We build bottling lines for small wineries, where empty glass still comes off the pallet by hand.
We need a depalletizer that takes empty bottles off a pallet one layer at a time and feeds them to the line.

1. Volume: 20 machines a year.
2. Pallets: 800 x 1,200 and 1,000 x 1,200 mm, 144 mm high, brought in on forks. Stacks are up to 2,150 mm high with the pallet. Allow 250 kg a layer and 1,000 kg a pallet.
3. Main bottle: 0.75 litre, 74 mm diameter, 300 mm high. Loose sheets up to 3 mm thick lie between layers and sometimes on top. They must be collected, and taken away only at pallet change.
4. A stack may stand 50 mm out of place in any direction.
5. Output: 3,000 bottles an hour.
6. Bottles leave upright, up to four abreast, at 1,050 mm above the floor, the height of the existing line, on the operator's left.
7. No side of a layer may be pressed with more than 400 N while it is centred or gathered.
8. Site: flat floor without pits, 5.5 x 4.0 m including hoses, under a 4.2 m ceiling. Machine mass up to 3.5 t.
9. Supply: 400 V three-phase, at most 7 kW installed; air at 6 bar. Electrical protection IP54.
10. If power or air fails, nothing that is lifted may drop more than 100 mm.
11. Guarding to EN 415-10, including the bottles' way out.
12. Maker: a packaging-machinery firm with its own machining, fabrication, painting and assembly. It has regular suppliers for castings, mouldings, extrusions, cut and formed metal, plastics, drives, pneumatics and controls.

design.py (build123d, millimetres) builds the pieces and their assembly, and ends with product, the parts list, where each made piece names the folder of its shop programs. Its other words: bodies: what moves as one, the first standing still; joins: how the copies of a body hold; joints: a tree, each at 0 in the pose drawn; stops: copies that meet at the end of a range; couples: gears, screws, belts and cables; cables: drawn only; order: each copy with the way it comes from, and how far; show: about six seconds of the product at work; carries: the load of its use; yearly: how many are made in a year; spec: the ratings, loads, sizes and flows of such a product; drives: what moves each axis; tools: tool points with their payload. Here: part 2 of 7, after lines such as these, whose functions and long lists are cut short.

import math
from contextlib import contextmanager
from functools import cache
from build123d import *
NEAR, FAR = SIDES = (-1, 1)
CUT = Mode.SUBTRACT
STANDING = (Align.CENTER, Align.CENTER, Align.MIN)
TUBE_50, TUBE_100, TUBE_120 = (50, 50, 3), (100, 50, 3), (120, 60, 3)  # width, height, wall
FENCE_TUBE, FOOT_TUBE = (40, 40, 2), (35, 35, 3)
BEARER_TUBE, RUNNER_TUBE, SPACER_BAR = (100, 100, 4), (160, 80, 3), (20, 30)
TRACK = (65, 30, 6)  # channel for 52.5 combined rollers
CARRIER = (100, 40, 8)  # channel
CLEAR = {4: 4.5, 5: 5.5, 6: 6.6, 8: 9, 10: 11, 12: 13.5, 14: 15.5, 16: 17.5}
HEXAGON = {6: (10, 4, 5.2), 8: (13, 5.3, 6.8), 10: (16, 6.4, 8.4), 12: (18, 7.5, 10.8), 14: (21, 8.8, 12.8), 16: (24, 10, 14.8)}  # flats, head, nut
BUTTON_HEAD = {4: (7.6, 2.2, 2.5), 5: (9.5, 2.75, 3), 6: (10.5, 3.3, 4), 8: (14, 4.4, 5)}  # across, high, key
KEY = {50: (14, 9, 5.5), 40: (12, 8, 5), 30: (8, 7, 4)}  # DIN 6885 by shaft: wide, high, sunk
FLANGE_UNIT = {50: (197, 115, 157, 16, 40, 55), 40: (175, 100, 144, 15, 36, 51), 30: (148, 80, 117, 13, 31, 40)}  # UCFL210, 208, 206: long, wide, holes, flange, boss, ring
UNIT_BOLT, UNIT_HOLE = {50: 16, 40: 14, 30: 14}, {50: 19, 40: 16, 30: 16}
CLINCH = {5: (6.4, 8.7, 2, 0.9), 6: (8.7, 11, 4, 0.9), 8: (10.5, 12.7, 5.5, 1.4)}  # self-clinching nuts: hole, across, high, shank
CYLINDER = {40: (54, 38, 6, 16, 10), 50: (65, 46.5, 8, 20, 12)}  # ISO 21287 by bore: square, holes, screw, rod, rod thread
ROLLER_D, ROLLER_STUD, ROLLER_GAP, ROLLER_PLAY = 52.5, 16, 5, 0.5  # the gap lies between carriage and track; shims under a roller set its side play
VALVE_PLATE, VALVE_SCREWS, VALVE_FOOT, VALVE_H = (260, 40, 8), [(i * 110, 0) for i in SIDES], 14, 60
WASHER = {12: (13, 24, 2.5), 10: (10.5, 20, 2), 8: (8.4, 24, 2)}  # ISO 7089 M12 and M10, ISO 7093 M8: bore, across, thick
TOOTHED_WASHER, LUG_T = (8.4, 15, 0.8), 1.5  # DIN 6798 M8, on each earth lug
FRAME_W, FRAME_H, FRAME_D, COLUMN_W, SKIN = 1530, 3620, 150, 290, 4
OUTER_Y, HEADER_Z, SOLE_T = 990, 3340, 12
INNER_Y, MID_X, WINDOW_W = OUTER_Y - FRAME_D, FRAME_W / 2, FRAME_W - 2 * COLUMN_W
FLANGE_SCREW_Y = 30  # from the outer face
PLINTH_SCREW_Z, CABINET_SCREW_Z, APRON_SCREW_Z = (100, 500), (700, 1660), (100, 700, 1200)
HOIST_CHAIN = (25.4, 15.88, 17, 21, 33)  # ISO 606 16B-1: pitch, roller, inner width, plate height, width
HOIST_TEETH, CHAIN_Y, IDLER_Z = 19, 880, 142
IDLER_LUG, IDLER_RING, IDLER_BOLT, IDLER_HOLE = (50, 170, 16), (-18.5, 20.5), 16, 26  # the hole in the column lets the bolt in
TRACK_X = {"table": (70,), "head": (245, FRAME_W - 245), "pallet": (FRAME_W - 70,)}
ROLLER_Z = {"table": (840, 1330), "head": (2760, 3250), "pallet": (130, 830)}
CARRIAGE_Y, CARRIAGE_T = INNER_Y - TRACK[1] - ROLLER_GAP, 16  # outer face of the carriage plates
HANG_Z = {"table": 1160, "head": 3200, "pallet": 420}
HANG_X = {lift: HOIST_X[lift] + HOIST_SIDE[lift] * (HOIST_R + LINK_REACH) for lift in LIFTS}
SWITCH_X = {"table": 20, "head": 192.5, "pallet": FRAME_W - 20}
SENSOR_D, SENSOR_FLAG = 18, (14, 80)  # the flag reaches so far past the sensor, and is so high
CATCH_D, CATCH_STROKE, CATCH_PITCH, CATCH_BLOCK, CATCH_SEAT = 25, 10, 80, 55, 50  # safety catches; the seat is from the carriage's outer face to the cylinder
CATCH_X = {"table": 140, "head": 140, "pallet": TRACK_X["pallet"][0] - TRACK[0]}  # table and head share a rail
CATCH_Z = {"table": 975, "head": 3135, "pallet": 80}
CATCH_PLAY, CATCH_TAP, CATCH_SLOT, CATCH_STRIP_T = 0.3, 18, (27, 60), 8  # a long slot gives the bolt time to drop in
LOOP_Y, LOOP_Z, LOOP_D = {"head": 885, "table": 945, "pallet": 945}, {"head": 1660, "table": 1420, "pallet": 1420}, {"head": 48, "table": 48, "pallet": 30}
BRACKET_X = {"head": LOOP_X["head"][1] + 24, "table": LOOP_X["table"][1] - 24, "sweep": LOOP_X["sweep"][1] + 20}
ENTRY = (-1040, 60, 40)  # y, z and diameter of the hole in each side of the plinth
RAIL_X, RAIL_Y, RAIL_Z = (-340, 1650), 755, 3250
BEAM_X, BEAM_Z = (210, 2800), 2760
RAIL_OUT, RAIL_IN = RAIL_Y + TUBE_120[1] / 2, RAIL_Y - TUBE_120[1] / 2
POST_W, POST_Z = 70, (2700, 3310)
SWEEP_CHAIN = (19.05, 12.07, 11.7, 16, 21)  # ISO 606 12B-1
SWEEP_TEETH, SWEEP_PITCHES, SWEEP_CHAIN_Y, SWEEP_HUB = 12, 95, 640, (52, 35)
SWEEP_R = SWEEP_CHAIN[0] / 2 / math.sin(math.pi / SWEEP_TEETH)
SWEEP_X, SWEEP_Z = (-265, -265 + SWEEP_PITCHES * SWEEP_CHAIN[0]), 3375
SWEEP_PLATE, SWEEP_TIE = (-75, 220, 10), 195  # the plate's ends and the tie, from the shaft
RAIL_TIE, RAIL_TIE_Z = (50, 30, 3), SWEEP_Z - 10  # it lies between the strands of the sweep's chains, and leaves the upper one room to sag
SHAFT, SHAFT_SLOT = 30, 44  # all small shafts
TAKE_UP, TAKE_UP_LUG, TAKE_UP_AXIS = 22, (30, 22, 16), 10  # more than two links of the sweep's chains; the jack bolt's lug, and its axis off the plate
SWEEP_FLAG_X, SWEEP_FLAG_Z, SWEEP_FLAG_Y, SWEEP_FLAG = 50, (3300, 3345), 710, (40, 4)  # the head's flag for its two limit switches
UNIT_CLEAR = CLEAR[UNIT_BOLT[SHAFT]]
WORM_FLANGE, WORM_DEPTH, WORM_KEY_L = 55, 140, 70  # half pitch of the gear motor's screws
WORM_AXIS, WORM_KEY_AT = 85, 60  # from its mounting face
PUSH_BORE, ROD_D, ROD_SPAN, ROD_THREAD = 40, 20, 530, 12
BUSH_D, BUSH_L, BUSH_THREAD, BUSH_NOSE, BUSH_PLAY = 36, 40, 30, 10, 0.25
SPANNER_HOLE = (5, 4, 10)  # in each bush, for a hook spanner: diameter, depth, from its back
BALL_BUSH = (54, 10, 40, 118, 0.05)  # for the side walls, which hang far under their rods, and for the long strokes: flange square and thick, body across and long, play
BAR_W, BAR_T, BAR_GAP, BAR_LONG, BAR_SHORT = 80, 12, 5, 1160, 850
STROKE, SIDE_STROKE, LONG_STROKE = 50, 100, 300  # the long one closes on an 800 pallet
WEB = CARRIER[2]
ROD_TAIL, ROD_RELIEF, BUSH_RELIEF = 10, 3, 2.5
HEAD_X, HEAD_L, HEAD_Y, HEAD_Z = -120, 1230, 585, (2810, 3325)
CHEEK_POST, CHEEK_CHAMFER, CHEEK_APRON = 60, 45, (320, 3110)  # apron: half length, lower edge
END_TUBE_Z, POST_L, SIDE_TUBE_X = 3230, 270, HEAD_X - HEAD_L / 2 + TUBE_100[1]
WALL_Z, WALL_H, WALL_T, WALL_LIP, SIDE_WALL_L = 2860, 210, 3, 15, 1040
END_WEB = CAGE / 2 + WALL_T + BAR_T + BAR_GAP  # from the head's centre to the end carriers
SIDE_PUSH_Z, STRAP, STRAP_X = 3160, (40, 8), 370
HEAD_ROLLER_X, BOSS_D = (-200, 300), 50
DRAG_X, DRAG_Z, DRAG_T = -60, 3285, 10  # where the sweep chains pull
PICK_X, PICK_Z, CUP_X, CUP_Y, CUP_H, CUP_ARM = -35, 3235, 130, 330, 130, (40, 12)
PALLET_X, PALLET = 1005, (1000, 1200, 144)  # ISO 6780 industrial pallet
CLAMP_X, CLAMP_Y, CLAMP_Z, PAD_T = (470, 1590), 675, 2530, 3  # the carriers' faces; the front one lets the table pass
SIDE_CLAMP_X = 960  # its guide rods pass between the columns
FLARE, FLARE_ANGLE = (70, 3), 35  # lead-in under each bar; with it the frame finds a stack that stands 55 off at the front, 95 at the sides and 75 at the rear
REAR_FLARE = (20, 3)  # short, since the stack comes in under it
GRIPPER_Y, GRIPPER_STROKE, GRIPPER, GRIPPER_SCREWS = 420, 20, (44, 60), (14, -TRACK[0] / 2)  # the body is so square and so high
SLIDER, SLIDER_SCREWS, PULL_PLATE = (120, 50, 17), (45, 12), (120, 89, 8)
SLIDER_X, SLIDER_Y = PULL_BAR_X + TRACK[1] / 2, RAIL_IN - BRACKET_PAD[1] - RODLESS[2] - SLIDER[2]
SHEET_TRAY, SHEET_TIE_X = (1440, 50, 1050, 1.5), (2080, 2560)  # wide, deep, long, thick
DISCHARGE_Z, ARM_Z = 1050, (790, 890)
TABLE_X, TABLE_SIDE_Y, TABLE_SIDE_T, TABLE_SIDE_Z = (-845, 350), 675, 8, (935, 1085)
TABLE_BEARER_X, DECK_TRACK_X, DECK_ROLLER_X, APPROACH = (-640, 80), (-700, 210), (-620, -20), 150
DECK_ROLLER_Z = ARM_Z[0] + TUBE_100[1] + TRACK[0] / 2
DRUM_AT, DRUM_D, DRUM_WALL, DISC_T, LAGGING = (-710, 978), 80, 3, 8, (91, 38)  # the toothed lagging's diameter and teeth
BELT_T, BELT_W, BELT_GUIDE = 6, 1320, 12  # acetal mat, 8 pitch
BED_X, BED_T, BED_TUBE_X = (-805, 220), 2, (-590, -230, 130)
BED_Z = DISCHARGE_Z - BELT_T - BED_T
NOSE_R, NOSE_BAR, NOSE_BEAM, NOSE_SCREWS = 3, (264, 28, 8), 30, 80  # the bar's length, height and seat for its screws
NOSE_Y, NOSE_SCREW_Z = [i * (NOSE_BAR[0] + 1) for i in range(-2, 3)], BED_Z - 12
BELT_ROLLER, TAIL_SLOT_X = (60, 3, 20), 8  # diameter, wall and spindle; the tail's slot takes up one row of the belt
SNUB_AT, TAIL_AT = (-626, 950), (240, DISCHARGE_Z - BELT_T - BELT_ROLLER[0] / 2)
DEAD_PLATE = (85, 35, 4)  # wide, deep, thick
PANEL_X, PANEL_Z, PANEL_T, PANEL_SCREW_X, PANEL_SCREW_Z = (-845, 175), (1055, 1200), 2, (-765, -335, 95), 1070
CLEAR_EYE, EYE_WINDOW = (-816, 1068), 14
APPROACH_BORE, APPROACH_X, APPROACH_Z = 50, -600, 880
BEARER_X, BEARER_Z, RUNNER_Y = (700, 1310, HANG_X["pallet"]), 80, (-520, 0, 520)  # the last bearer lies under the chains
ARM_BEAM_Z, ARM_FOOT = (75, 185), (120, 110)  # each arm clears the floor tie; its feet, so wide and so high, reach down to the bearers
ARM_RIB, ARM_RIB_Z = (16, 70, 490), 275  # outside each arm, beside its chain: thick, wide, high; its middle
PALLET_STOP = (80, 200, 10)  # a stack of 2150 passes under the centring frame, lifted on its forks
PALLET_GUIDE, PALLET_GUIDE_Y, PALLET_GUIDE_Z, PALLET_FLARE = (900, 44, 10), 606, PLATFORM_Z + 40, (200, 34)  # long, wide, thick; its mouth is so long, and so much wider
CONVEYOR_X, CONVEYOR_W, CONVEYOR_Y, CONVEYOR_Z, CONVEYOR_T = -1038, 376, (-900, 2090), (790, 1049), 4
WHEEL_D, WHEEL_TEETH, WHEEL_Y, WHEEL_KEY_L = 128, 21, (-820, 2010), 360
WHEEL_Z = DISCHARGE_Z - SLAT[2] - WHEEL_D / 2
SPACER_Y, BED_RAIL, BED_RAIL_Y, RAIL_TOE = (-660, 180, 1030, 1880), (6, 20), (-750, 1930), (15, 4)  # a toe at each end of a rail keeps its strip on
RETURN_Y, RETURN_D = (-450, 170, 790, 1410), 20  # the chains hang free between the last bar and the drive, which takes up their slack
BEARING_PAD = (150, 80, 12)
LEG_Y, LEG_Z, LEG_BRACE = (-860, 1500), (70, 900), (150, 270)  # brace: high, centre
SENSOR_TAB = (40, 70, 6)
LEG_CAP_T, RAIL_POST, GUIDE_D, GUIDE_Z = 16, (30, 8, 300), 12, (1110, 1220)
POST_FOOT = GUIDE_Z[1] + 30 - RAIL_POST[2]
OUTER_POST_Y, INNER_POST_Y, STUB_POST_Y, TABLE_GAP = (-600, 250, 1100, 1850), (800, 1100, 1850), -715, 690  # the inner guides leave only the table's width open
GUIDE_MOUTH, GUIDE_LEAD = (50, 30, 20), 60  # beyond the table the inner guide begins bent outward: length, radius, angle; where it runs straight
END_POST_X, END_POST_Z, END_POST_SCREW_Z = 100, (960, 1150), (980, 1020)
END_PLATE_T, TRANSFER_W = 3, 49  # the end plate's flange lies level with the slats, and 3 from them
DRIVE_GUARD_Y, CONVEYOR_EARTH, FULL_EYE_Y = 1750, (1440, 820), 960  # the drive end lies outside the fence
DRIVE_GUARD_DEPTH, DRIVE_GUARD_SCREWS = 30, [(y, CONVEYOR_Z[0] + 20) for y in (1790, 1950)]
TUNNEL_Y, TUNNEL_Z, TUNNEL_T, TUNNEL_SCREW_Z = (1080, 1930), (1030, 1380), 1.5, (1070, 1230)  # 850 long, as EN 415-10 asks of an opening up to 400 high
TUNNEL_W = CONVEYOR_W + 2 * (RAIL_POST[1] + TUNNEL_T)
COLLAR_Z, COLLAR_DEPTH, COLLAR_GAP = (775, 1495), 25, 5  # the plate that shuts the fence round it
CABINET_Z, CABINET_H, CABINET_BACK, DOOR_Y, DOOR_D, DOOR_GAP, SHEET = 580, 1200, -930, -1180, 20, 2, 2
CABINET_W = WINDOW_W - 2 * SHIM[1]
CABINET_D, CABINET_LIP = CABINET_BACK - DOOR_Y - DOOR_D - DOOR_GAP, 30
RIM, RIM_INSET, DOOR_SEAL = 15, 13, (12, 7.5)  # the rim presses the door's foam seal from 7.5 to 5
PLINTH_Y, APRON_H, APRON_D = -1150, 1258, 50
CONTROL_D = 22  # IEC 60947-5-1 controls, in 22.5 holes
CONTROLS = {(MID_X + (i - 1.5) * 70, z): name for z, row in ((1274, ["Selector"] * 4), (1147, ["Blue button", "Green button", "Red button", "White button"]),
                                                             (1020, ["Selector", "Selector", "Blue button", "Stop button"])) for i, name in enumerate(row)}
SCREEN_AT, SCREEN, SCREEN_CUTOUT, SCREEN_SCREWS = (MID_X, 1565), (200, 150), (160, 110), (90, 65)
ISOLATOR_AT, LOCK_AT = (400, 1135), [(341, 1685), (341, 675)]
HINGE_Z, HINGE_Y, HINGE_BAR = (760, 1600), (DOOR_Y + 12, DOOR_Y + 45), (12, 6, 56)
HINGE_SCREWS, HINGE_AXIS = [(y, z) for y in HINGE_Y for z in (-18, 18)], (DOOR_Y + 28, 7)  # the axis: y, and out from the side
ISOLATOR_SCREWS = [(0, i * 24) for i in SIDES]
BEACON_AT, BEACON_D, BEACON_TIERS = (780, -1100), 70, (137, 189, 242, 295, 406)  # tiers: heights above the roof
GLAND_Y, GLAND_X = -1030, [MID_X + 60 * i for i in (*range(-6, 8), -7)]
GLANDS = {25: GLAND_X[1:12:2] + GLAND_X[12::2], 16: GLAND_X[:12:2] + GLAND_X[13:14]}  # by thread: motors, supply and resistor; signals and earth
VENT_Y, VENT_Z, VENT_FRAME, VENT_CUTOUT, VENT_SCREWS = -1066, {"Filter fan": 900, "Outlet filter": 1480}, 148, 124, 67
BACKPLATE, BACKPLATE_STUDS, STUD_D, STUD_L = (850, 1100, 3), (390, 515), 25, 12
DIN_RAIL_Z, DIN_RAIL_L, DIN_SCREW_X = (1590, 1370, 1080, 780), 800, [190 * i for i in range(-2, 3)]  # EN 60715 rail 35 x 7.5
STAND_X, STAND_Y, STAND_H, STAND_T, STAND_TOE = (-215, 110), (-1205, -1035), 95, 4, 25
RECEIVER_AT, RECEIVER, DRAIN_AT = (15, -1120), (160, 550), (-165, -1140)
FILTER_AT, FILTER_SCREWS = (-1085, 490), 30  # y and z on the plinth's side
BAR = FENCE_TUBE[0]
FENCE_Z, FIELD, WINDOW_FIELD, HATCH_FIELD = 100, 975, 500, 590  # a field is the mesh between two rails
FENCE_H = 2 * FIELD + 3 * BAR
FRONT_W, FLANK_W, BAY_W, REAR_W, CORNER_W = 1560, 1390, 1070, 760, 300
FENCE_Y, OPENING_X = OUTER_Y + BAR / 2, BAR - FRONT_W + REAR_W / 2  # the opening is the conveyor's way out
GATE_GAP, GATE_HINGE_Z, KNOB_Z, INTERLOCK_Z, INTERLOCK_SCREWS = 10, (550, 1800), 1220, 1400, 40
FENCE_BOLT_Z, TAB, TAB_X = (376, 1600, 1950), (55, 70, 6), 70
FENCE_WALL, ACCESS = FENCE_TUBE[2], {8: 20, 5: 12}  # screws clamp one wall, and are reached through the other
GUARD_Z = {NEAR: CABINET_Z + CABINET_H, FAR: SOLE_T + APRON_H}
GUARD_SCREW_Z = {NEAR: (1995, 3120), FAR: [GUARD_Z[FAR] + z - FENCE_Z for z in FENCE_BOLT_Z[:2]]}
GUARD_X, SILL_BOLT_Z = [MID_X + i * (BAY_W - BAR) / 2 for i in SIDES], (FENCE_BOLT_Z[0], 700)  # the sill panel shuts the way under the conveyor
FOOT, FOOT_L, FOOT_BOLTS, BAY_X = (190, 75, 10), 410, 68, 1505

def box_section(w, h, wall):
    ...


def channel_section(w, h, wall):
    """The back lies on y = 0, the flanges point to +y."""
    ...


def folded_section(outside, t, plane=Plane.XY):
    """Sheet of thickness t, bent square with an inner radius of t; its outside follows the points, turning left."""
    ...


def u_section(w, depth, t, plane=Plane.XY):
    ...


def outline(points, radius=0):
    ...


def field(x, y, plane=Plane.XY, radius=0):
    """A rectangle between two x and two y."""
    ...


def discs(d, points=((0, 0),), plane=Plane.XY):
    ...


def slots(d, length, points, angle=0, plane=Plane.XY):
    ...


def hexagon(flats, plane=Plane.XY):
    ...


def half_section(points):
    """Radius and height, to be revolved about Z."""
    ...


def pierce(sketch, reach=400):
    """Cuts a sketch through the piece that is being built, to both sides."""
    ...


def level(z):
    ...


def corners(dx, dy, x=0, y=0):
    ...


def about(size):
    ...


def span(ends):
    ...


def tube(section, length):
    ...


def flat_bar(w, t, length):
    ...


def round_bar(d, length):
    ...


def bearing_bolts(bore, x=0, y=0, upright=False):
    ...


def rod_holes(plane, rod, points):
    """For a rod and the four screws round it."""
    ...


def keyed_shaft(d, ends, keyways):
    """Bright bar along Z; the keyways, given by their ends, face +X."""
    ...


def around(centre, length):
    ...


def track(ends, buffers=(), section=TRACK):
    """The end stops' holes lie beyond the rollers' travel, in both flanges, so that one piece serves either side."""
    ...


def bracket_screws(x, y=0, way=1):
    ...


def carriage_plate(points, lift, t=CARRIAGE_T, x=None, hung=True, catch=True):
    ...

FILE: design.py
def make_catch_post():
    x0, x1 = around(TRACK_X["head"][0], POST_W)
    ear_x, ear_z, flag_x, flag_z = CATCH_X["head"] - 35, CATCH_Z["head"] - 40, SWITCH_X["head"] - SENSOR_FLAG[0], POST_Z[0] + SENSOR_FLAG[1]
    points = [(flag_x, POST_Z[0]), (x1, POST_Z[0]), (x1, POST_Z[1]), (ear_x, POST_Z[1]), (ear_x, ear_z), (x0, ear_z - 30), (x0, flag_z), (flag_x, flag_z)]
    return carriage_plate(points, "head", CARRIAGE_Y - RAIL_OUT, TRACK_X["head"][0], hung=False)


def make_hanging_post():
    x0, x1 = around(TRACK_X["head"][1], POST_W)
    arm_x, arm_z = HANG_X["head"] - 30, HANG_Z["head"] - 50
    points = [(x0, POST_Z[0]), (x1, POST_Z[0]), (x1, POST_Z[1]), (arm_x, POST_Z[1]), (arm_x, arm_z), (x0, arm_z)]
    return carriage_plate(points, "head", CARRIAGE_Y - RAIL_OUT, catch=False)


def catch_guide(plate):
    _, pitch, screw, _, _ = CYLINDER[PUSH_BORE]
    with BuildPart() as p:
        Box(CATCH_BLOCK, CATCH_BLOCK, CATCH_SEAT - plate, align=STANDING)
        pierce(discs(CATCH_D))
        pierce(discs(CLEAR[screw], corners(pitch / 2, pitch / 2)))
    return p.part


def make_catch_guide():
    return catch_guide(CARRIAGE_Y - RAIL_OUT)


def make_arm_catch_guide():
    return catch_guide(CARRIAGE_T)


def make_catch_bolt():
    """The spring of its cylinder drives it into the catch rail when air or power fails."""
    r, thread = (CATCH_D - CATCH_PLAY) / 2, CYLINDER[PUSH_BORE][4]
    length = INNER_Y - TRACK[1] - 2 - (CARRIAGE_Y - CATCH_SEAT + WEB + BAR_GAP)
    with BuildPart() as p:
        revolve(half_section([(thread / 2, 0), (r - 0.5, 0), (r, 0.5), (r, length - 2), (r - 2, length), (0, length), (0, CATCH_TAP), (thread / 2, CATCH_TAP)]), Axis.Z)
    return p.part


def make_motor_plate():
    x0, x1, t = SWEEP_PLATE
    low, top = RAIL_Z - TUBE_120[0] / 2 - SWEEP_Z, WORM_FLANGE + 17
    with BuildPart() as p:
        extrude(outline([(x0, low), (x1, low), (x1, 40), (x1 - 100, top), (x0, top)], 8), t)
        pierce(slots(SHAFT_SLOT, SHAFT_SLOT + 2 * top, [(0, top)], 90))
        pierce(discs(CLEAR[8], corners(WORM_FLANGE, WORM_FLANGE)))
    return p.part


def make_bearing_plate():
    x0, x1, t = SWEEP_PLATE
    low, top, way = RAIL_Z - TUBE_120[0] / 2 - SWEEP_Z, 45, SHAFT + TAKE_UP + 2
    with BuildPart() as p:
        extrude(field((x0 - 15, x1), (low, top), radius=8), t)
        pierce(slots(way, way + 2 * top, [(0, top)], 90))
        pierce(slots(UNIT_CLEAR, UNIT_CLEAR + TAKE_UP, bearing_bolts(SHAFT)))
    return p.part


def make_take_up_lug():
    """Its jack bolt pushes a bearing of the return shaft along its slots."""
    high, wide, t = TAKE_UP_LUG
    with BuildPart() as p:
        extrude(field(about(high), (-TAKE_UP_AXIS, wide - TAKE_UP_AXIS), radius=2), t)
        pierce(discs(10))
    return p.part


def make_sweep_flag():
    wide, t = SWEEP_FLAG
    with BuildPart() as p:
        extrude(folded_section([(0, span(SWEEP_FLAG_Z)), (0, 0), (SWEEP_FLAG_Y - HEAD_Y - WEB, 0)], t), wide / 2, both=True)
    return p.part


def make_rail_tie():
    return tube(RAIL_TIE, 2 * RAIL_OUT)


def sweep_keyways():
    return [around(s * (SWEEP_CHAIN_Y + (SWEEP_HUB[1] - SWEEP_CHAIN[2]) / 2), SWEEP_HUB[1]) for s in SIDES]


def make_sweep_shaft():
    face = RAIL_OUT + SWEEP_PLATE[2]
    return keyed_shaft(SHAFT, (-face - WORM_DEPTH, face), sweep_keyways() + [around(-face - WORM_KEY_AT, WORM_KEY_L)])


def make_sweep_return_shaft():
    return keyed_shaft(SHAFT, about(2 * (RAIL_OUT + SWEEP_PLATE[2])), sweep_keyways())


# ================================================================ pushers
def carrier(ends, balls=False):
    """The cylinder stands at z = 0, between two tapped holes for the bushes, or the holes for two ball bushes."""
    rods = [(0, i * ROD_SPAN / 2) for i in SIDES]
    with BuildPart() as p:
        extrude(level(ends[0]) * channel_section(*CARRIER), span(ends))
        if balls:
            rod_holes(Plane.XZ, ROD_D, rods)
        else:
            pierce(discs(BUSH_THREAD, rods, Plane.XZ))
        rod_holes(Plane.XZ, CYLINDER[PUSH_BORE][3], [(0, 0)])
    return p.part


def make_head_carrier():
    return carrier(about(2 * HEAD_Y))


def make_rear_head_carrier():
    return carrier(about(2 * HEAD_Y), balls=True)


def make_short_carrier():
    return carrier(about(2 * (HEAD_Y - TUBE_100[1])))


def make_side_carrier():
    return carrier([x - SIDE_CLAMP_X for x in CLAMP_X])


def make_cross_carrier():
    return carrier(about(2 * RAIL_Y - TUBE_50[0]))


def make_rear_cross_carrier():
    return carrier(about(2 * RAIL_Y - TUBE_50[0]), balls=True)


def push_bar(length, tapped=True):
    with BuildPart() as p:
        extrude(field(about(BAR_W), (0, BAR_T)), length / 2, both=True)
        if tapped:
            pierce(discs(ROD_THREAD, [(0, i * ROD_SPAN / 2) for i in SIDES], Plane.XZ))
            pierce(discs(CYLINDER[PUSH_BORE][4], plane=Plane.XZ))
    return p.part


def make_long_push_bar():
    return push_bar(BAR_LONG)


def make_short_push_bar():
    return push_bar(BAR_SHORT)


def make_wall_bar():
    return push_bar(BAR_SHORT, tapped=False)


def rod_length(stroke, bush=BUSH_L):
    return BAR_GAP + WEB + bush + stroke + ROD_TAIL


def guide_rod(stroke, bush=BUSH_L):
    """The shoulder lies on z = 0, the thread above it; a tommy bar goes through the tail."""
    r, t, tail = ROD_D / 2, ROD_THREAD / 2, -rod_length(stroke, bush)
    with BuildPart() as p:
        revolve(half_section([(0, tail), (r - 1, tail), (r, tail + 1), (r, -0.5), (r - 0.5, 0), (t - 1.25, 0), (t - 1.25, ROD_RELIEF), (t, ROD_RELIEF), (t, BAR_T - 1.5), (t - 1, BAR_T - 0.5), (0, BAR_T - 0.5)]), Axis.Z)
        pierce(discs(5, [(0, tail + 6)], Plane.XZ))
    return p.part


def make_guide_rod():
    return guide_rod(STROKE)


def make_side_guide_rod():
    return guide_rod(SIDE_STROKE)


def make_wall_guide_rod():
    return guide_rod(STROKE, BALL_BUSH[3])


def make_long_guide_rod():
    return guide_rod(LONG_STROKE, BALL_BUSH[3])


def make_guide_bush():
    """The shoulder lies on z = 0, the M30 x 1.5 nose above it."""
    bore, r, t = (ROD_D + BUSH_PLAY) / 2, BUSH_D / 2, BUSH_THREAD / 2
    with BuildPart() as p:
        revolve(half_section([(bore, 0.5 - BUSH_L), (bore + 0.5, -BUSH_L), (r - 1, -BUSH_L), (r, 1 - BUSH_L), (r, 0), (t - 1.1, 0), (t - 1.1, BUSH_RELIEF), (t, BUSH_RELIEF),
                              (t, BUSH_NOSE - 1), (t - 1, BUSH_NOSE), (bore + 0.5, BUSH_NOSE), (bore, BUSH_NOSE - 0.5)]), Axis.Z)
        extrude(discs(SPANNER_HOLE[0], [(0, SPANNER_HOLE[2] - BUSH_L)], Plane.YZ.offset(r)), -SPANNER_HOLE[1], mode=CUT)
    return p.part


def wall(length):
    with BuildPart() as p:
        extrude(u_section(WALL_H, WALL_LIP, WALL_T), length / 2, both=True)
    return p.part


def make_end_wall():
    return wall(BAR_LONG)


def make_side_wall():
    return wall(SIDE_WALL_L)


def make_wall_strap():
    return flat_bar(*STRAP, SIDE_PUSH_Z - WALL_Z + BAR_W - 20)


def pad(length):
    with BuildPart() as p:
        extrude(field(about(length), about(BAR_W - 10), radius=5), PAD_T)
    return p.part


def make_long_pad():
    return pad(BAR_LONG - 10)


def make_short_pad():
    return pad(BAR_SHORT - 10)


def make_long_flare():
    return flat_bar(*FLARE, BAR_LONG)


def make_rear_flare():
    return flat_bar(*REAR_FLARE, BAR_LONG)


def make_short_flare():
    return flat_bar(*FLARE, BAR_SHORT)


# ================================================================ sheet puller and tray
def make_puller_bar():
    with BuildPart() as p:
        extrude(channel_section(*TRACK), SLIDER_Y - PULL_PLATE[2], both=True)
        pierce(discs(CLEAR[5], [(0, s * GRIPPER_Y + i * GRIPPER_SCREWS[0]) for s in SIDES for i in SIDES], Plane.XZ))
    return p.part


def make_puller_plate():
    """Its origin lies on the slider's middle."""
    long, high, t = PULL_PLATE
    with BuildPart() as p:
        extrude(field(about(long), (SLIDER[1] / 2 - high, SLIDER[1] / 2), radius=4), t)
        pierce(discs(CLEAR[6], corners(*SLIDER_SCREWS)))
    return p.part


def make_sheet_tray():
    wide, deep, long, t = SHEET_TRAY
    with BuildPart() as p:
        extrude(u_section(wide, deep, t), long)
    return p.part


def make_tray_tie():
    return tube(FENCE_TUBE, 2 * RAIL_Y - TUBE_50[0])


def make_tray_hanger():
    return tube(TUBE_50, BEAM_Z - TUBE_120[0] / 2 - CLAMP_Z - CARRIER[0] / 2 + BAR)


# ================================================================ head
def make_head_cheek():
    (low, top), end, c = HEAD_Z, HEAD_L / 2, CHEEK_CHAMFER
    under, (apron, apron_z), toe = top - TUBE_100[0], CHEEK_APRON, END_WEB
    half = [(apron, apron_z), (apron, under), (end - CHEEK_POST, under), (end - CHEEK_POST, low + CARRIER[0]), (toe, low + CARRIER[0]), (toe, low),
            (toe + CARRIER[1], low), (end, low + c), (end, top - c), (end - c, top)]
    with BuildPart() as p:
        extrude(outline(half + [(-x, z) for x, z in reversed(half)], 3), WEB)
        rod_holes(Plane.XY, CYLINDER[PUSH_BORE][3], [(0, SIDE_PUSH_Z)])
        rod_holes(Plane.XY, ROD_D, [(i * ROD_SPAN / 2, SIDE_PUSH_Z) for i in SIDES])
    return p.part


def make_head_side_tube():
    return tube(TUBE_100, HEAD_L - 2 * TUBE_100[1])


def make_head_end_tube():
    return tube(TUBE_100, 2 * HEAD_Y)


def make_post():
    return tube(TUBE_50, POST_L)


def make_roller_boss():
    length = RAIL_IN - TRACK[1] - ROLLER_GAP - HEAD_Y - WEB
    with BuildPart() as p:
        Cylinder(BOSS_D / 2, length, align=STANDING)
        extrude(discs(ROLLER_STUD, plane=level(length)), -22, mode=CUT)
    return p.part


def make_drag_boss():
    return round_bar(BOSS_D, SWEEP_CHAIN_Y - DRAG_T / 2 - HEAD_Y - WEB)


def make_drag_link():
    """The sweep chain's two ends are pinned to it by their connecting links."""
    z, half, pins = SWEEP_Z - SWEEP_R - DRAG_Z, SWEEP_CHAIN[3] / 2, 2 * SWEEP_CHAIN[0]
    right = [(30, -30), (30, z - half), (pins + 10, z - half), (pins + 10, z + half)]
    with BuildPart() as p:
        extrude(outline(right + [(-x, y) for x, y in reversed(right)], 5), DRAG_T)
        pierce(discs(5.8, [(i * pins, z) for i in SIDES]))
    return p.part


def make_cup_arm():
    with BuildPart() as p:
        extrude(field(about(CUP_ARM[0]), (0, CUP_ARM[1])), CUP_X + 20, both=True)
        pierce(discs(12, [(0, i * CUP_X) for i in SIDES], Plane.XZ))
    return p.part


def make_valve_plate():
    with BuildPart() as p:
        extrude(field(about(VALVE_PLATE[0]), about(VALVE_PLATE[1]), radius=5), VALVE_PLATE[2])
        pierce(discs(6, VALVE_SCREWS))
    return p.part


# ================================================================ table
def make_table_arm():
    (low, high), back, top, ear = ARM_Z, TRACK_X["table"][0] + 60, ROLLER_Z["table"][1] + 50, HANG_X["table"] - 25
    lug, (under, over) = CATCH_X["table"] + 32, around(CATCH_Z["table"], 70)
    points = [(-780, low), (back, low), (back, under - 40), (lug, under), (lug, over), (back, over + 40), (back, top), (10, top), (ear, HANG_Z["table"] + 60), (ear, high + 60), (ear - 60, high), (-780, high)]
    with BuildPart() as p:
        add(carriage_plate(points, "table"))
        pierce(discs(6, bracket_screws(BRACKET_X["table"], sum(ARM_Z) / 2, -1)))
    return p.part


def make_table_bearer():
    return tube(TUBE_100, 2 * (CARRIAGE_Y - CARRIAGE_T))


def make_deck_track():
    return track(DECK_TRACK_X)


def make_cylinder_lug():
    _, pitch, screw, rod, _ = CYLINDER[APPROACH_BORE]
    with BuildPart() as p:
        extrude(field(about(90), (ARM_Z[0] + TUBE_100[1] - APPROACH_Z, 35)), WEB)
        pierce(discs(rod + 4))
        pierce(discs(CLEAR[screw], corners(pitch / 2, pitch / 2)))
    return p.part


def make_push_lug():
    with BuildPart() as p:
        extrude(field(about(60), about(36), radius=4), BAR_T)
        pierce(discs(CYLINDER[APPROACH_BORE][4]))
    return p.part


def make_deck_side():
    (x0, x1), (low, top), (r0, r1) = TABLE_X, TABLE_SIDE_Z, DECK_ROLLER_X
    keel, chin = DECK_ROLLER_Z - 27, DRUM_AT[1] - WORM_FLANGE - 15
    with BuildPart() as p:
        extrude(outline([(x0, low + 50), (x0 + 55, chin), (r0 - 50, chin), (r0 - 40, keel), (r1 + 40, keel), (r1 + 70, low), (x1, low), (x1, top), (x0, top)], 8), TABLE_SIDE_T)
        pierce(slots(SHAFT_SLOT, SHAFT_SLOT + 2 * (DRUM_AT[1] - chin), [(DRUM_AT[0], chin)], 90))
        pierce(discs(UNIT_CLEAR, bearing_bolts(SHAFT, *DRUM_AT)))
        pierce(discs(CLEAR[8], corners(WORM_FLANGE, WORM_FLANGE, *DRUM_AT)))
        pierce(discs(CLEAR[10], [SNUB_AT]))
        pierce(slots(CLEAR[10], CLEAR[10] + TAIL_SLOT_X, [TAIL_AT]))
        pierce(discs(ROLLER_STUD, [(x, DECK_ROLLER_Z) for x in DECK_ROLLER_X]))
        pierce(discs(6, [(x, PANEL_SCREW_Z) for x in PANEL_SCREW_X]))
        pierce(discs(SENSOR_D, [CLEAR_EYE]))
    return p.part


def make_nose_beam():
    with BuildPart() as p:
        Box(NOSE_BEAM, NOSE_BEAM, 2 * TABLE_SIDE_Y)
        face = Plane.YZ.offset(-NOSE_BEAM / 2)
        extrude(discs(5, [(NOSE_SCREW_Z - BED_Z + NOSE_BEAM / 2, y + i * NOSE_SCREWS) for y in NOSE_Y for i in SIDES], face), 12, mode=CUT)
    return p.part


def make_deck_tube():
    return tube(TUBE_50, 2 * TABLE_SIDE_Y)


def make_bed():
    with BuildPart() as p:
        extrude(field(BED_X, about(2 * TABLE_SIDE_Y), radius=2), BED_T)
    return p.part


def make_belt_guide():
    return flat_bar(BELT_GUIDE, BELT_T, span(BED_X))


def make_dead_plate():
    wide, deep, t = DEAD_PLATE
    with BuildPart() as p:
        extrude(folded_section([(0, deep), (0, 0), (wide, 0)], t), TABLE_SIDE_Y, both=True)
    return p.part


def make_side_panel():
    with BuildPart() as p:
        extrude(folded_section([(0, 14), (0, 0), (span(PANEL_Z), 0)], PANEL_T), span(PANEL_X) / 2, both=True)
        pierce(discs(CLEAR[6], [(PANEL_Z[1] - PANEL_SCREW_Z, x - sum(PANEL_X) / 2) for x in PANEL_SCREW_X], Plane.XZ))
        pierce(discs(EYE_WINDOW, [(PANEL_Z[1] - CLEAR_EYE[1], i * (CLEAR_EYE[0] - sum(PANEL_X) / 2)) for i in SIDES], Plane.XZ))
    return p.part


def make_drum_tube():
    with BuildPart() as p:
        extrude(discs(DRUM_D), BELT_W / 2, both=True)
        pierce(discs(DRUM_D - 2 * DRUM_WALL), BELT_W)
    return p.part


def make_drum_disc():
    with BuildPart() as p:
        extrude(discs(DRUM_D - 2 * DRUM_WALL - 0.2), DISC_T)
        pierce(discs(SHAFT + 0.2))
    return p.part


def make_drum_drive_shaft():
    face = TABLE_SIDE_Y + TABLE_SIDE_T
    return keyed_shaft(SHAFT, (-face - 45, face + WORM_KEY_AT + WORM_KEY_L / 2 + 5), [around(face + WORM_KEY_AT, WORM_KEY_L)])


# ================================================================ pallet platform
def make_pallet_arm():
    """The middle foot carries the catch too; the edge behind it trips the lower limit switch."""
    (low, high), (sole, instep) = ARM_BEAM_Z, around(BEARER_Z, ARM_FOOT[1])
    (toe, x1), (x2, _), (x4, heel) = (around(x, ARM_FOOT[0]) for x in BEARER_X)
    (front, back), top, x3 = around(TRACK_X["pallet"][0], 120), ROLLER_Z["pallet"][1] + 50, CATCH_X["pallet"] + 40
    under = [(toe, sole), (x1, sole), (x1, low), (x2, low), (x2, sole), (x3, sole), (x3, low), (x4, low), (x4, sole), (heel, sole)]
    points = [*under, (heel, ARM_RIB_Z + ARM_RIB[2] / 2 + 10), (back, top), (front, top), (front - 60, 380), (BEARER_X[1] - 50, high), (toe, instep)]
    return carriage_plate(points, "pallet")


def make_arm_rib():
    t, wide, high = ARM_RIB
    with BuildPart() as p:
        Box(t, wide, high)
        pierce(discs(6, bracket_screws(LOOP_Y["head"] - LOOP_D["pallet"] / 2 - CARRIAGE_Y - wide / 2, 0, -1), Plane.YZ))
    return p.part


def make_pallet_bearer():
    return tube(BEARER_TUBE, 2 * (CARRIAGE_Y - CARRIAGE_T))


def make_pallet_runner():
    return tube(RUNNER_TUBE, PALLET[0])


def make_pallet_stop():
    with BuildPart() as p:
        extrude(field(about(PALLET_STOP[0]), (0, PALLET_STOP[1]), radius=5), PALLET_STOP[2])
    return p.part


def make_pallet_guide():
    """Its edge at y = 0 leads the pallet in from +X."""
    (long, wide, t), (mouth, wider) = PALLET_GUIDE, PALLET_FLARE
    with BuildPart() as p:
        extrude(outline([(0, 0), (long - mouth, 0), (long, wider), (long, wide), (0, wide)], 3), t)
    return p.part


def make_guide_stand():
    with BuildPart() as p:
        extrude(field(about(PALLET_GUIDE[1] - 4), (BEARER_Z + BEARER_TUBE[1] / 2, PALLET_GUIDE_Z), radius=2), PALLET_GUIDE[2])
    return p.part


# ================================================================ conveyor
def make_conveyor_side():
    """Drawn in Y and Z of the machine."""
    (y0, y1), (low, top) = CONVEYOR_Y, CONVEYOR_Z
    with BuildPart() as p:
        extrude(field((y0, y1), (low, top), radius=10), CONVEYOR_T)
        for y in WHEEL_Y:
            pierce(discs(SHAFT_SLOT, [(y, WHEEL_Z)]))
            pierce(discs(UNIT_CLEAR, bearing_bolts(SHAFT, y, WHEEL_Z)))
        pierce(discs(CLEAR[6], DRIVE_GUARD_SCREWS))
        pierce(discs(CLEAR[8], [CONVEYOR_EARTH]))
        pierce(discs(CLEAR[8], corners(WORM_FLANGE, WORM_FLANGE, WHEEL_Y[1], WHEEL_Z)))
    return p.part


def make_bearing_pad():
    """Tapped, so that no nut stands in the chains' way."""
    long, wide, t = BEARING_PAD
    with BuildPart() as p:
        extrude(field(about(long), about(wide), radius=10), t)
        pierce(discs(SHAFT_SLOT))
        pierce(discs(UNIT_BOLT[SHAFT], bearing_bolts(SHAFT)))
    return p.part


def make_conveyor_spacer():
    return flat_bar(*SPACER_BAR, CONVEYOR_W - 2 * CONVEYOR_T)


def make_return_bar():
    return round_bar(RETURN_D, CONVEYOR_W - 2 * CONVEYOR_T)


def make_bed_rail():
    (t, high), (y0, y1), (toe, rise) = BED_RAIL, BED_RAIL_Y, RAIL_TOE
    with BuildPart() as p:
        extrude(outline([(y0, 0), (y1, 0), (y1, high + rise), (y1 - toe, high + rise), (y1 - toe, high), (y0 + toe, high), (y0 + toe, high + rise), (y0, high + rise)]), t)
    return p.part


def make_conveyor_end():
    """Its flange is the transfer plate, and shuts the nip where the slats turn down."""
    with BuildPart() as p:
        extrude(folded_section([(0, TRANSFER_W), (0, 0), (span(CONVEYOR_Z), 0)], END_PLATE_T), CONVEYOR_W / 2 - CONVEYOR_T, both=True)
        pierce(discs(6, [(CONVEYOR_Z[1] - z, i * END_POST_X) for z in END_POST_SCREW_Z for i in SIDES], Plane.XZ), END_PLATE_T)
    return p.part


def make_drive_guard():
    with BuildPart() as p:
        extrude(u_section(CONVEYOR_W - 2 * CONVEYOR_T, DRIVE_GUARD_DEPTH, END_PLATE_T, level(DRIVE_GUARD_Y)), CONVEYOR_Y[1] - END_PLATE_T - 1 - DRIVE_GUARD_Y)
        pierce(discs(6, [(z - CONVEYOR_Z[0], y) for y, z in DRIVE_GUARD_SCREWS], Plane.YZ))
    return p.part


def make_tunnel():
    """Its roof lies on y = 0, and it stands upside down."""
    with BuildPart() as p:
        extrude(u_section(TUNNEL_W, span(TUNNEL_Z), TUNNEL_T, level(TUNNEL_Y[0])), span(TUNNEL_Y))
        pierce(discs(CLEAR[6], [(TUNNEL_Z[1] - z, y) for z in TUNNEL_SCREW_Z for y in OUTER_POST_Y[2:]], Plane.YZ))
    return p.part


def make_tunnel_collar():
    """Drawn about the middle of the fence's opening."""
    x = CONVEYOR_X - OPENING_X
    with BuildPart() as p:
        extrude(u_section(REAR_W - 2 * COLLAR_GAP, COLLAR_DEPTH, SHEET, level(COLLAR_Z[0])), span(COLLAR_Z))
        pierce(field(around(x, CONVEYOR_W + 2 * COLLAR_GAP), (0, TUNNEL_Z[1]), Plane.XZ))
        pierce(field(around(x, TUNNEL_W), TUNNEL_Z, Plane.XZ))
    return p.part


def make_conveyor_leg():
    return tube(TUBE_50, span(LEG_Z))


def make_leg_cap():
    with BuildPart() as p:
        extrude(field(about(TUBE_50[0]), about(TUBE_50[0]), radius=4), LEG_CAP_T)
        pierce(discs(16))
    return p.part


def make_leg_brace():
    with BuildPart() as p:
        extrude(u_section(LEG_BRACE[0], 30, END_PLATE_T), CONVEYOR_W / 2, both=True)
    return p.part


def make_guide_post():
    """The tunnel is screwed to four of these."""
    with BuildPart() as p:
        Box(*RAIL_POST, align=STANDING)
        pierce(discs(6, [(0, z - POST_FOOT) for z in TUNNEL_SCREW_Z], Plane.XZ))
    return p.part


def make_end_post():
    with BuildPart() as p:
        extrude(field(about(RAIL_POST[0]), about(RAIL_POST[1]), level(END_POST_Z[0])), span(END_POST_Z))
        pierce(discs(CLEAR[6], [(0, z) for z in END_POST_SCREW_Z], Plane.XZ))
    return p.part


def make_sensor_tab():
    with BuildPart() as p:
        extrude(field(about(SENSOR_TAB[0]), (0, SENSOR_TAB[1]), radius=2), SENSOR_TAB[2])
        pierce(discs(SENSOR_D, [(0, SENSOR_TAB[1] - 20)]))
    return p.part


def make_outer_guide():
    return round_bar(GUIDE_D, span(CONVEYOR_Y) - 30)


def make_inner_guide():
    """It runs along +Y, and its mouth is bent toward +X, so that it leads a bottle in that stands out over the conveyor's side."""
    (mouth, radius, angle), length = GUIDE_MOUTH, CONVEYOR_Y[1] - TABLE_GAP
    with BuildPart() as p:
        with BuildLine() as path:
            run = Line((0, length), (0, GUIDE_LEAD))
            bend = JernArc(run @ 1, run % 1, radius, angle)
            PolarLine(bend @ 1, mouth, direction=bend % 1)
        sweep(discs(GUIDE_D, plane=Plane.XZ.offset(-length)), path.line)
    return p.part


def make_stub_guide():
    return round_bar(GUIDE_D, -TABLE_GAP - CONVEYOR_Y[0] - GUIDE_D)


def make_end_guide():
    return round_bar(GUIDE_D, CONVEYOR_W - 40)

def make_conveyor_drive_shaft():
    face = CONVEYOR_W / 2
    return keyed_shaft(SHAFT, (-face - WORM_DEPTH, face + BEARING_PAD[2] + 45), [about(WHEEL_KEY_L), around(-face - WORM_KEY_AT, WORM_KEY_L)])


def make_conveyor_tail_shaft():
    return keyed_shaft(SHAFT, about(CONVEYOR_W + 2 * BEARING_PAD[2] + 90), [about(WHEEL_KEY_L)])


# ================================================================ cabinet
def make_plinth():
    depth = CABINET_BACK - PLINTH_Y
    with BuildPart() as p:
        extrude(u_section(CABINET_W, depth, SHEET, level(SOLE_T)), CABINET_Z - SOLE_T)
        pierce(discs(CLEAR[6], [(-OUTER_Y + FLANGE_SCREW_Y - PLINTH_Y, z) for z in PLINTH_SCREW_Z], Plane.YZ), CABINET_W)
        extrude(discs(CLEAR[6], [(FILTER_AT[0] - PLINTH_Y + i * FILTER_SCREWS, FILTER_AT[1]) for i in SIDES], Plane.YZ), -CABINET_W, mode=CUT)
        pierce(discs(ENTRY[2], [(ENTRY[0] - PLINTH_Y, ENTRY[1])], Plane.YZ), CABINET_W)
    return p.part


def make_cabinet_shell():
    """Back on y = 0, sides and lips toward +y; it stands turned half round."""
    half = CABINET_W / 2
    with BuildPart() as p:
        extrude(folded_section([(CABINET_LIP - half, CABINET_D), (-half, CABINET_D), (-half, 0), (half, 0), (half, CABINET_D), (half - CABINET_LIP, CABINET_D)],
                               SHEET, level(CABINET_Z + SHEET)), CABINET_H - 2 * SHEET)
        pierce(discs(CLEAR[6], [(CABINET_BACK + OUTER_Y - FLANGE_SCREW_Y, z) for z in CABINET_SCREW_Z], Plane.YZ), CABINET_W)
        extrude(discs(CLEAR[5], [(CABINET_BACK - y, z + dz) for z in HINGE_Z for y, dz in HINGE_SCREWS[2:]], Plane.YZ), -CABINET_W, mode=CUT)
        for z in VENT_Z.values():
            extrude(field(around(CABINET_BACK - VENT_Y, VENT_CUTOUT), around(z, VENT_CUTOUT), Plane.YZ, 2), -CABINET_W, mode=CUT)
            extrude(discs(CLEAR[4], corners(VENT_SCREWS, VENT_SCREWS, CABINET_BACK - VENT_Y, z), Plane.YZ), -CABINET_W, mode=CUT)
    return p.part


def cabinet_end(holes):
    with BuildPart() as p:
        extrude(field(around(MID_X, CABINET_W), (CABINET_BACK - CABINET_D, CABINET_BACK), radius=2 * SHEET), SHEET)
        for d, points in holes.items():
            pierce(discs(d + 0.5, points))
    return p.part


def make_cabinet_roof():
    return cabinet_end({CONTROL_D: [BEACON_AT]})


def make_cabinet_floor():
    return cabinet_end({d: [(x, GLAND_Y) for x in xs] for d, xs in GLANDS.items()})


def make_cabinet_door():
    """A pan with its outside on z = 0, drawn as seen from within and upside down."""
    def spot(x, z):
        return x - MID_X, CABINET_Z + CABINET_H / 2 - z

    relief = 2 * SHEET + 1
    with BuildPart() as p:
        extrude(u_section(CABINET_W, DOOR_D, SHEET, Plane.XZ), CABINET_H / 2 - relief, both=True)
        extrude(u_section(CABINET_H, DOOR_D, SHEET, Plane.YZ), CABINET_W / 2 - relief, both=True)
        pierce(discs(CONTROL_D + 0.5, [spot(*at) for at in [*CONTROLS, *LOCK_AT, ISOLATOR_AT]]))
        x, y = spot(*SCREEN_AT)
        pierce(field(around(x, SCREEN_CUTOUT[0]), around(y, SCREEN_CUTOUT[1]), radius=2))
        pierce(discs(CLEAR[4], corners(*SCREEN_SCREWS, x, y)))
        extrude(discs(CLEAR[5], [(spot(0, z + dz)[1], y - DOOR_Y) for z in HINGE_Z for y, dz in HINGE_SCREWS[:2]], Plane.YZ), CABINET_W, mode=CUT)
    return p.part


def make_hinge_bar():
    wide, t, long = HINGE_BAR
    with BuildPart() as p:
        Box(wide, t, long)
        pierce(discs(5, [(0, z) for _, z in HINGE_SCREWS[:2]], Plane.XZ))
    return p.part


def make_cabinet_lip():
    with BuildPart() as p:
        extrude(field(about(CABINET_W - 2 * CABINET_LIP), about(CABINET_LIP - SHEET)), SHEET)
    return p.part


def make_upright_rim():
    return flat_bar(RIM, RIM, CABINET_H - 2 * RIM_INSET)


def make_level_rim():
    return flat_bar(RIM, RIM, CABINET_W - 2 * (RIM_INSET + RIM))


def backplate_nuts():
    """For the rails and the isolator."""
    points = [(MID_X + x, z) for z in DIN_RAIL_Z for x in DIN_SCREW_X] + [(ISOLATOR_AT[0] + x, ISOLATOR_AT[1] + z) for x, z in ISOLATOR_SCREWS]
    return [(x - MID_X, z - CABINET_Z - CABINET_H / 2) for x, z in points]


def make_backplate():
    with BuildPart() as p:
        extrude(field(about(BACKPLATE[0]), about(BACKPLATE[1]), radius=5), BACKPLATE[2])
        pierce(discs(CLEAR[8], corners(*BACKPLATE_STUDS)))
        pierce(discs(CLINCH[5][0], backplate_nuts()))
    return p.part


def make_backplate_boss():
    with BuildPart() as p:
        Cylinder(STUD_D / 2, STUD_L, align=STANDING)
        pierce(discs(8))
    return p.part


def make_earth_boss():
    return make_backplate_boss()


def make_air_stand():
    """Its top lies on z = 0, and it stands upside down."""
    x, y = sum(STAND_X) / 2, sum(STAND_Y) / 2
    with BuildPart() as p:
        extrude(u_section(span(STAND_X), STAND_H - FOOT[2], STAND_T, Plane.XZ), span(STAND_Y) / 2, both=True)
        pierce(discs(CLEAR[12], [(at[0] - x, y - at[1]) for at in (RECEIVER_AT, DRAIN_AT)]))
    return p.part


# ================================================================ guards
def stile(length, holes, small_holes=(), section=FENCE_TUBE):
    """Its screws clamp the wall toward +X."""
    with BuildPart() as p:
        extrude(box_section(*section), length)
        for d, heights in ((8, holes), (5, small_holes)):
            if heights:
                extrude(discs(CLEAR[d], [(0, z) for z in heights], Plane.YZ), BAR, mode=CUT)
                extrude(discs(ACCESS[d], [(0, z) for z in heights], Plane.YZ), -BAR, mode=CUT)
    return p.part


def make_stile():
    return stile(FENCE_H, [z - FENCE_Z for z in FENCE_BOLT_Z])


def make_latch_stile():
    """One of these takes the gate's knob, the other a foot and the interlock."""
    return stile(FENCE_H, [z - FENCE_Z for z in (FENCE_BOLT_Z[0], KNOB_Z)], around(INTERLOCK_Z - FENCE_Z, INTERLOCK_SCREWS))


def make_opening_stile():
    """Beside the conveyor's way out: it takes the hatch panel above and the sill panel below."""
    return stile(FENCE_H, [z - FENCE_Z for z in SILL_BOLT_Z + FENCE_BOLT_Z[1:]])


def make_sill_stile():
    return stile(HATCH_FIELD + 2 * BAR, [z - FENCE_Z for z in SILL_BOLT_Z])


def make_window_stile():
    return stile(WINDOW_FIELD + FIELD + 3 * BAR, [z - GUARD_Z[NEAR] for z in GUARD_SCREW_Z[NEAR]])


def make_hatch_stile():
    length = HATCH_FIELD + 2 * BAR
    return stile(length, [z - FENCE_Z - FENCE_H + length for z in FENCE_BOLT_Z[1:]])


def make_front_rail():
    return tube(FENCE_TUBE, FRONT_W - 2 * BAR)


def make_flank_rail():
    return tube(FENCE_TUBE, FLANK_W - 2 * BAR)


def make_bay_rail():
    return tube(FENCE_TUBE, BAY_W - 2 * BAR)


def make_rear_rail():
    return tube(FENCE_TUBE, REAR_W - 2 * BAR)


def make_corner_rail():
    return tube(FENCE_TUBE, CORNER_W - 2 * BAR)


def make_fence_tab():
    with BuildPart() as p:
        extrude(field((0, TAB[0]), about(TAB[1]), radius=2), TAB[2])
        pierce(slots(CLEAR[8], 26, [(37, 0)]))
    return p.part


def make_foot_plate():
    with BuildPart() as p:
        extrude(field(about(FOOT[0]), about(FOOT[1]), radius=25), FOOT[2])
        pierce(discs(CLEAR[10], [(i * FOOT_BOLTS, 0) for i in SIDES]))
    return p.part


def make_stand_foot():
    return make_foot_plate()


def make_foot_post():
    return stile(FOOT_L, [FENCE_BOLT_Z[0] - FOOT[2]], section=FOOT_TUBE)


# ================================================================ bought: fasteners
def make_bolt(d, length):
    flats, head, _ = HEXAGON[d]
    with BuildPart() as p:
        extrude(hexagon(flats), head)
        extrude(discs(d), -length)
    return p.part


def make_nut(d, thin=False):
    flats, _, high = HEXAGON[d]
    with BuildPart() as p:
        extrude(hexagon(flats), d / 2 if thin else high)
        pierce(discs(d))
    return p.part


def make_clinch_nut(d):
    hole, across, high, shank = CLINCH[d]
    with BuildPart() as p:
        extrude(discs(across), high)
        extrude(discs(hole), -shank)
        pierce(discs(d))
    return p.part


def make_cap_screw(d, length):
    with BuildPart() as p:
        extrude(discs(1.5 * d), d)
        extrude(discs(d), -length)
        extrude(hexagon(d - 2, level(d)), -d / 2, mode=CUT)
    return p.part


def make_washer(d):
    bore, across, t = WASHER[d]
    with BuildPart() as p:
        extrude(discs(across), t)
        pierce(discs(bore))
    return p.part


def make_toothed_washer():
    bore, across, t = TOOTHED_WASHER
    with BuildPart() as p:
        extrude(discs(across), t)
        pierce(discs(bore))
    return p.part


def make_button_screw(d, length):
    across, high, key = BUTTON_HEAD[d]
    with BuildPart() as p:
        revolve(half_section([(0, -length), (d / 2, -length), (d / 2, 0), (across / 2, 0), (0.45 * across, 0.4 * high), (0.24 * across, high), (0, high)]), Axis.Z)
        extrude(hexagon(key, level(high)), -0.6 * high, mode=CUT)
    return p.part


def make_set_screw(d, length):
    with BuildPart() as p:
        extrude(discs(d), -length)
        extrude(hexagon(d / 2), -d / 2, mode=CUT)
    return p.part


def make_key(shaft, length):
    """Placed on the shaft's axis, facing +X."""
    wide, high, sunk = KEY[shaft]
    with BuildPart() as p:
        extrude(slots(wide, length, [(0, 0)], 90, Plane.YZ.offset(shaft / 2 - sunk)), high)
    return p.part


def key_top(shaft):
    return shaft / 2 - KEY[shaft][2] + KEY[shaft][1]


def keyed_bore(shaft):
    pierce(discs(shaft))
    pierce(field((0, key_top(shaft) + 0.3), about(KEY[shaft][0])))


# ================================================================ bought: bearings, chains and drives
def ring_d(bore):
    return bore + 14


def make_flange_bearing(bore):
    long, wide, holes, flange, boss, _ = FLANGE_UNIT[bore]
    lobe = (long - holes) / 2
    lean = math.asin((wide / 2 - lobe) / (holes / 2))
    waist, tip = Vector(math.sin(lean), math.cos(lean)) * wide / 2, Vector(holes / 2 + lobe * math.sin(lean), lobe * math.cos(lean))
    with BuildPart() as p:
        with BuildSketch():
            Polygon(*[(i * v.X, j * v.Y) for i, j, pair in ((1, 1, (tip, waist)), (-1, 1, (waist, tip)), (-1, -1, (tip, waist)), (1, -1, (waist, tip))) for v in pair], align=None)
            Circle(wide / 2)
            with Locations(*bearing_bolts(bore)):
                Circle(lobe)
        extrude(amount=flange)
        extrude(discs(wide - 4), boss)
        pierce(discs(ring_d(bore)))
        pierce(discs(UNIT_HOLE[bore], bearing_bolts(bore)))
    return p.part


def make_bearing_ring(bore):
    ring = FLANGE_UNIT[bore][5]
    with BuildPart() as p:
        extrude(discs(ring_d(bore), plane=level(2)), ring - 2)
        pierce(discs(bore))
        extrude(discs(6, [(0, ring - 4.5)], Plane.YZ), bore, mode=CUT)
    return p.part


def toothed(chain, teeth):
    """A sprocket's outline, with a tooth gap toward +X."""
    pitch, roller = chain[:2]
    r = pitch / 2 / math.sin(math.pi / teeth)
    with BuildSketch(level(0.5 - chain[2] / 2)) as s:
        Circle(r + 0.3 * roller)
        with PolarLocations(r, teeth):
            Circle(roller / 2 + 0.05, mode=CUT)
    return s.sketch


def make_sprocket(chain, teeth, bore, hub, screw):
    face = 0.5 - chain[2] / 2
    with BuildPart() as p:
        extrude(toothed(chain, teeth), chain[2] - 1)
        extrude(discs(hub[0], plane=level(face)), hub[1])
        keyed_bore(bore)
        extrude(discs(screw, [(0, hub[1] / 2)], Plane.YZ), hub[0] / 2, mode=CUT)
    return p.part


def make_idler():
    with BuildPart() as p:
        extrude(toothed(HOIST_CHAIN, HOIST_TEETH), HOIST_CHAIN[2] - 1)
        extrude(discs(62), 12, both=True)
        pierce(discs(30))
    return p.part


def make_idler_ring():
    with BuildPart() as p:
        extrude(discs(30, plane=level(IDLER_RING[0])), span(IDLER_RING))
        pierce(discs(IDLER_BOLT + 0.2))
    return p.part


@cache
def make_chain(chain, teeth, pitches):
    """Round a sprocket at the origin and one toward -X: both rows of side plates, and the rollers that lie in the sprockets."""
    pitch, roller, inner, high, wide = chain
    r, apart, links = pitch / 2 / math.sin(math.pi / teeth), pitches * pitch, teeth + 2 * pitches

    def spot(link, out=0.0):
        side, link = (1, link) if link <= links / 2 else (-1, links - link)
        turn = (min(link, teeth / 4) + max(link - teeth / 4 - pitches, 0)) * 2 * math.pi / teeth
        run = min(max(link - teeth / 4, 0) * pitch, apart)
        return (r + out) * math.cos(turn) - run, side * (r + out) * math.sin(turn)

    def edge(way):
        return Wire.make_polygon([spot(k / 2, way * (0.34 if k % 2 else 0.5) * high) for k in range(2 * links)])

    plates = Face(edge(1), [edge(-1)])
    seated = [spot(k) for k in range(links) if not -apart < spot(k)[0] < 0]
    return Compound([*(Solid.extrude(plates.translate((0, 0, z)), (0, 0, (wide - inner) / 2)) for z in (inner / 2, -wide / 2)),
                     *(Solid.make_cylinder(roller / 2, inner, Plane((x, y, -inner / 2))) for x, y in seated)])


def make_track_roller():
    """Combined radial and axial roller; its stud points to -Z."""
    r, nose = ROLLER_D / 2, ROLLER_GAP + TRACK[1] - TRACK[2] - ROLLER_PLAY
    with BuildPart() as p:
        revolve(half_section([(0, -CARRIAGE_T), (ROLLER_STUD / 2, -CARRIAGE_T), (ROLLER_STUD / 2, 0), (18, 0), (18, 7), (r - 1, 7), (r, 8), (r, nose - 4), (r - 1, nose - 3),
                              (12, nose - 3), (10, nose), (0, nose)]), Axis.Z)
    return p.part


def make_sensor():
    with BuildPart() as p:
        extrude(discs(SENSOR_D, plane=level(-SKIN)), 31)
        extrude(hexagon(24), 4)
    return p.part
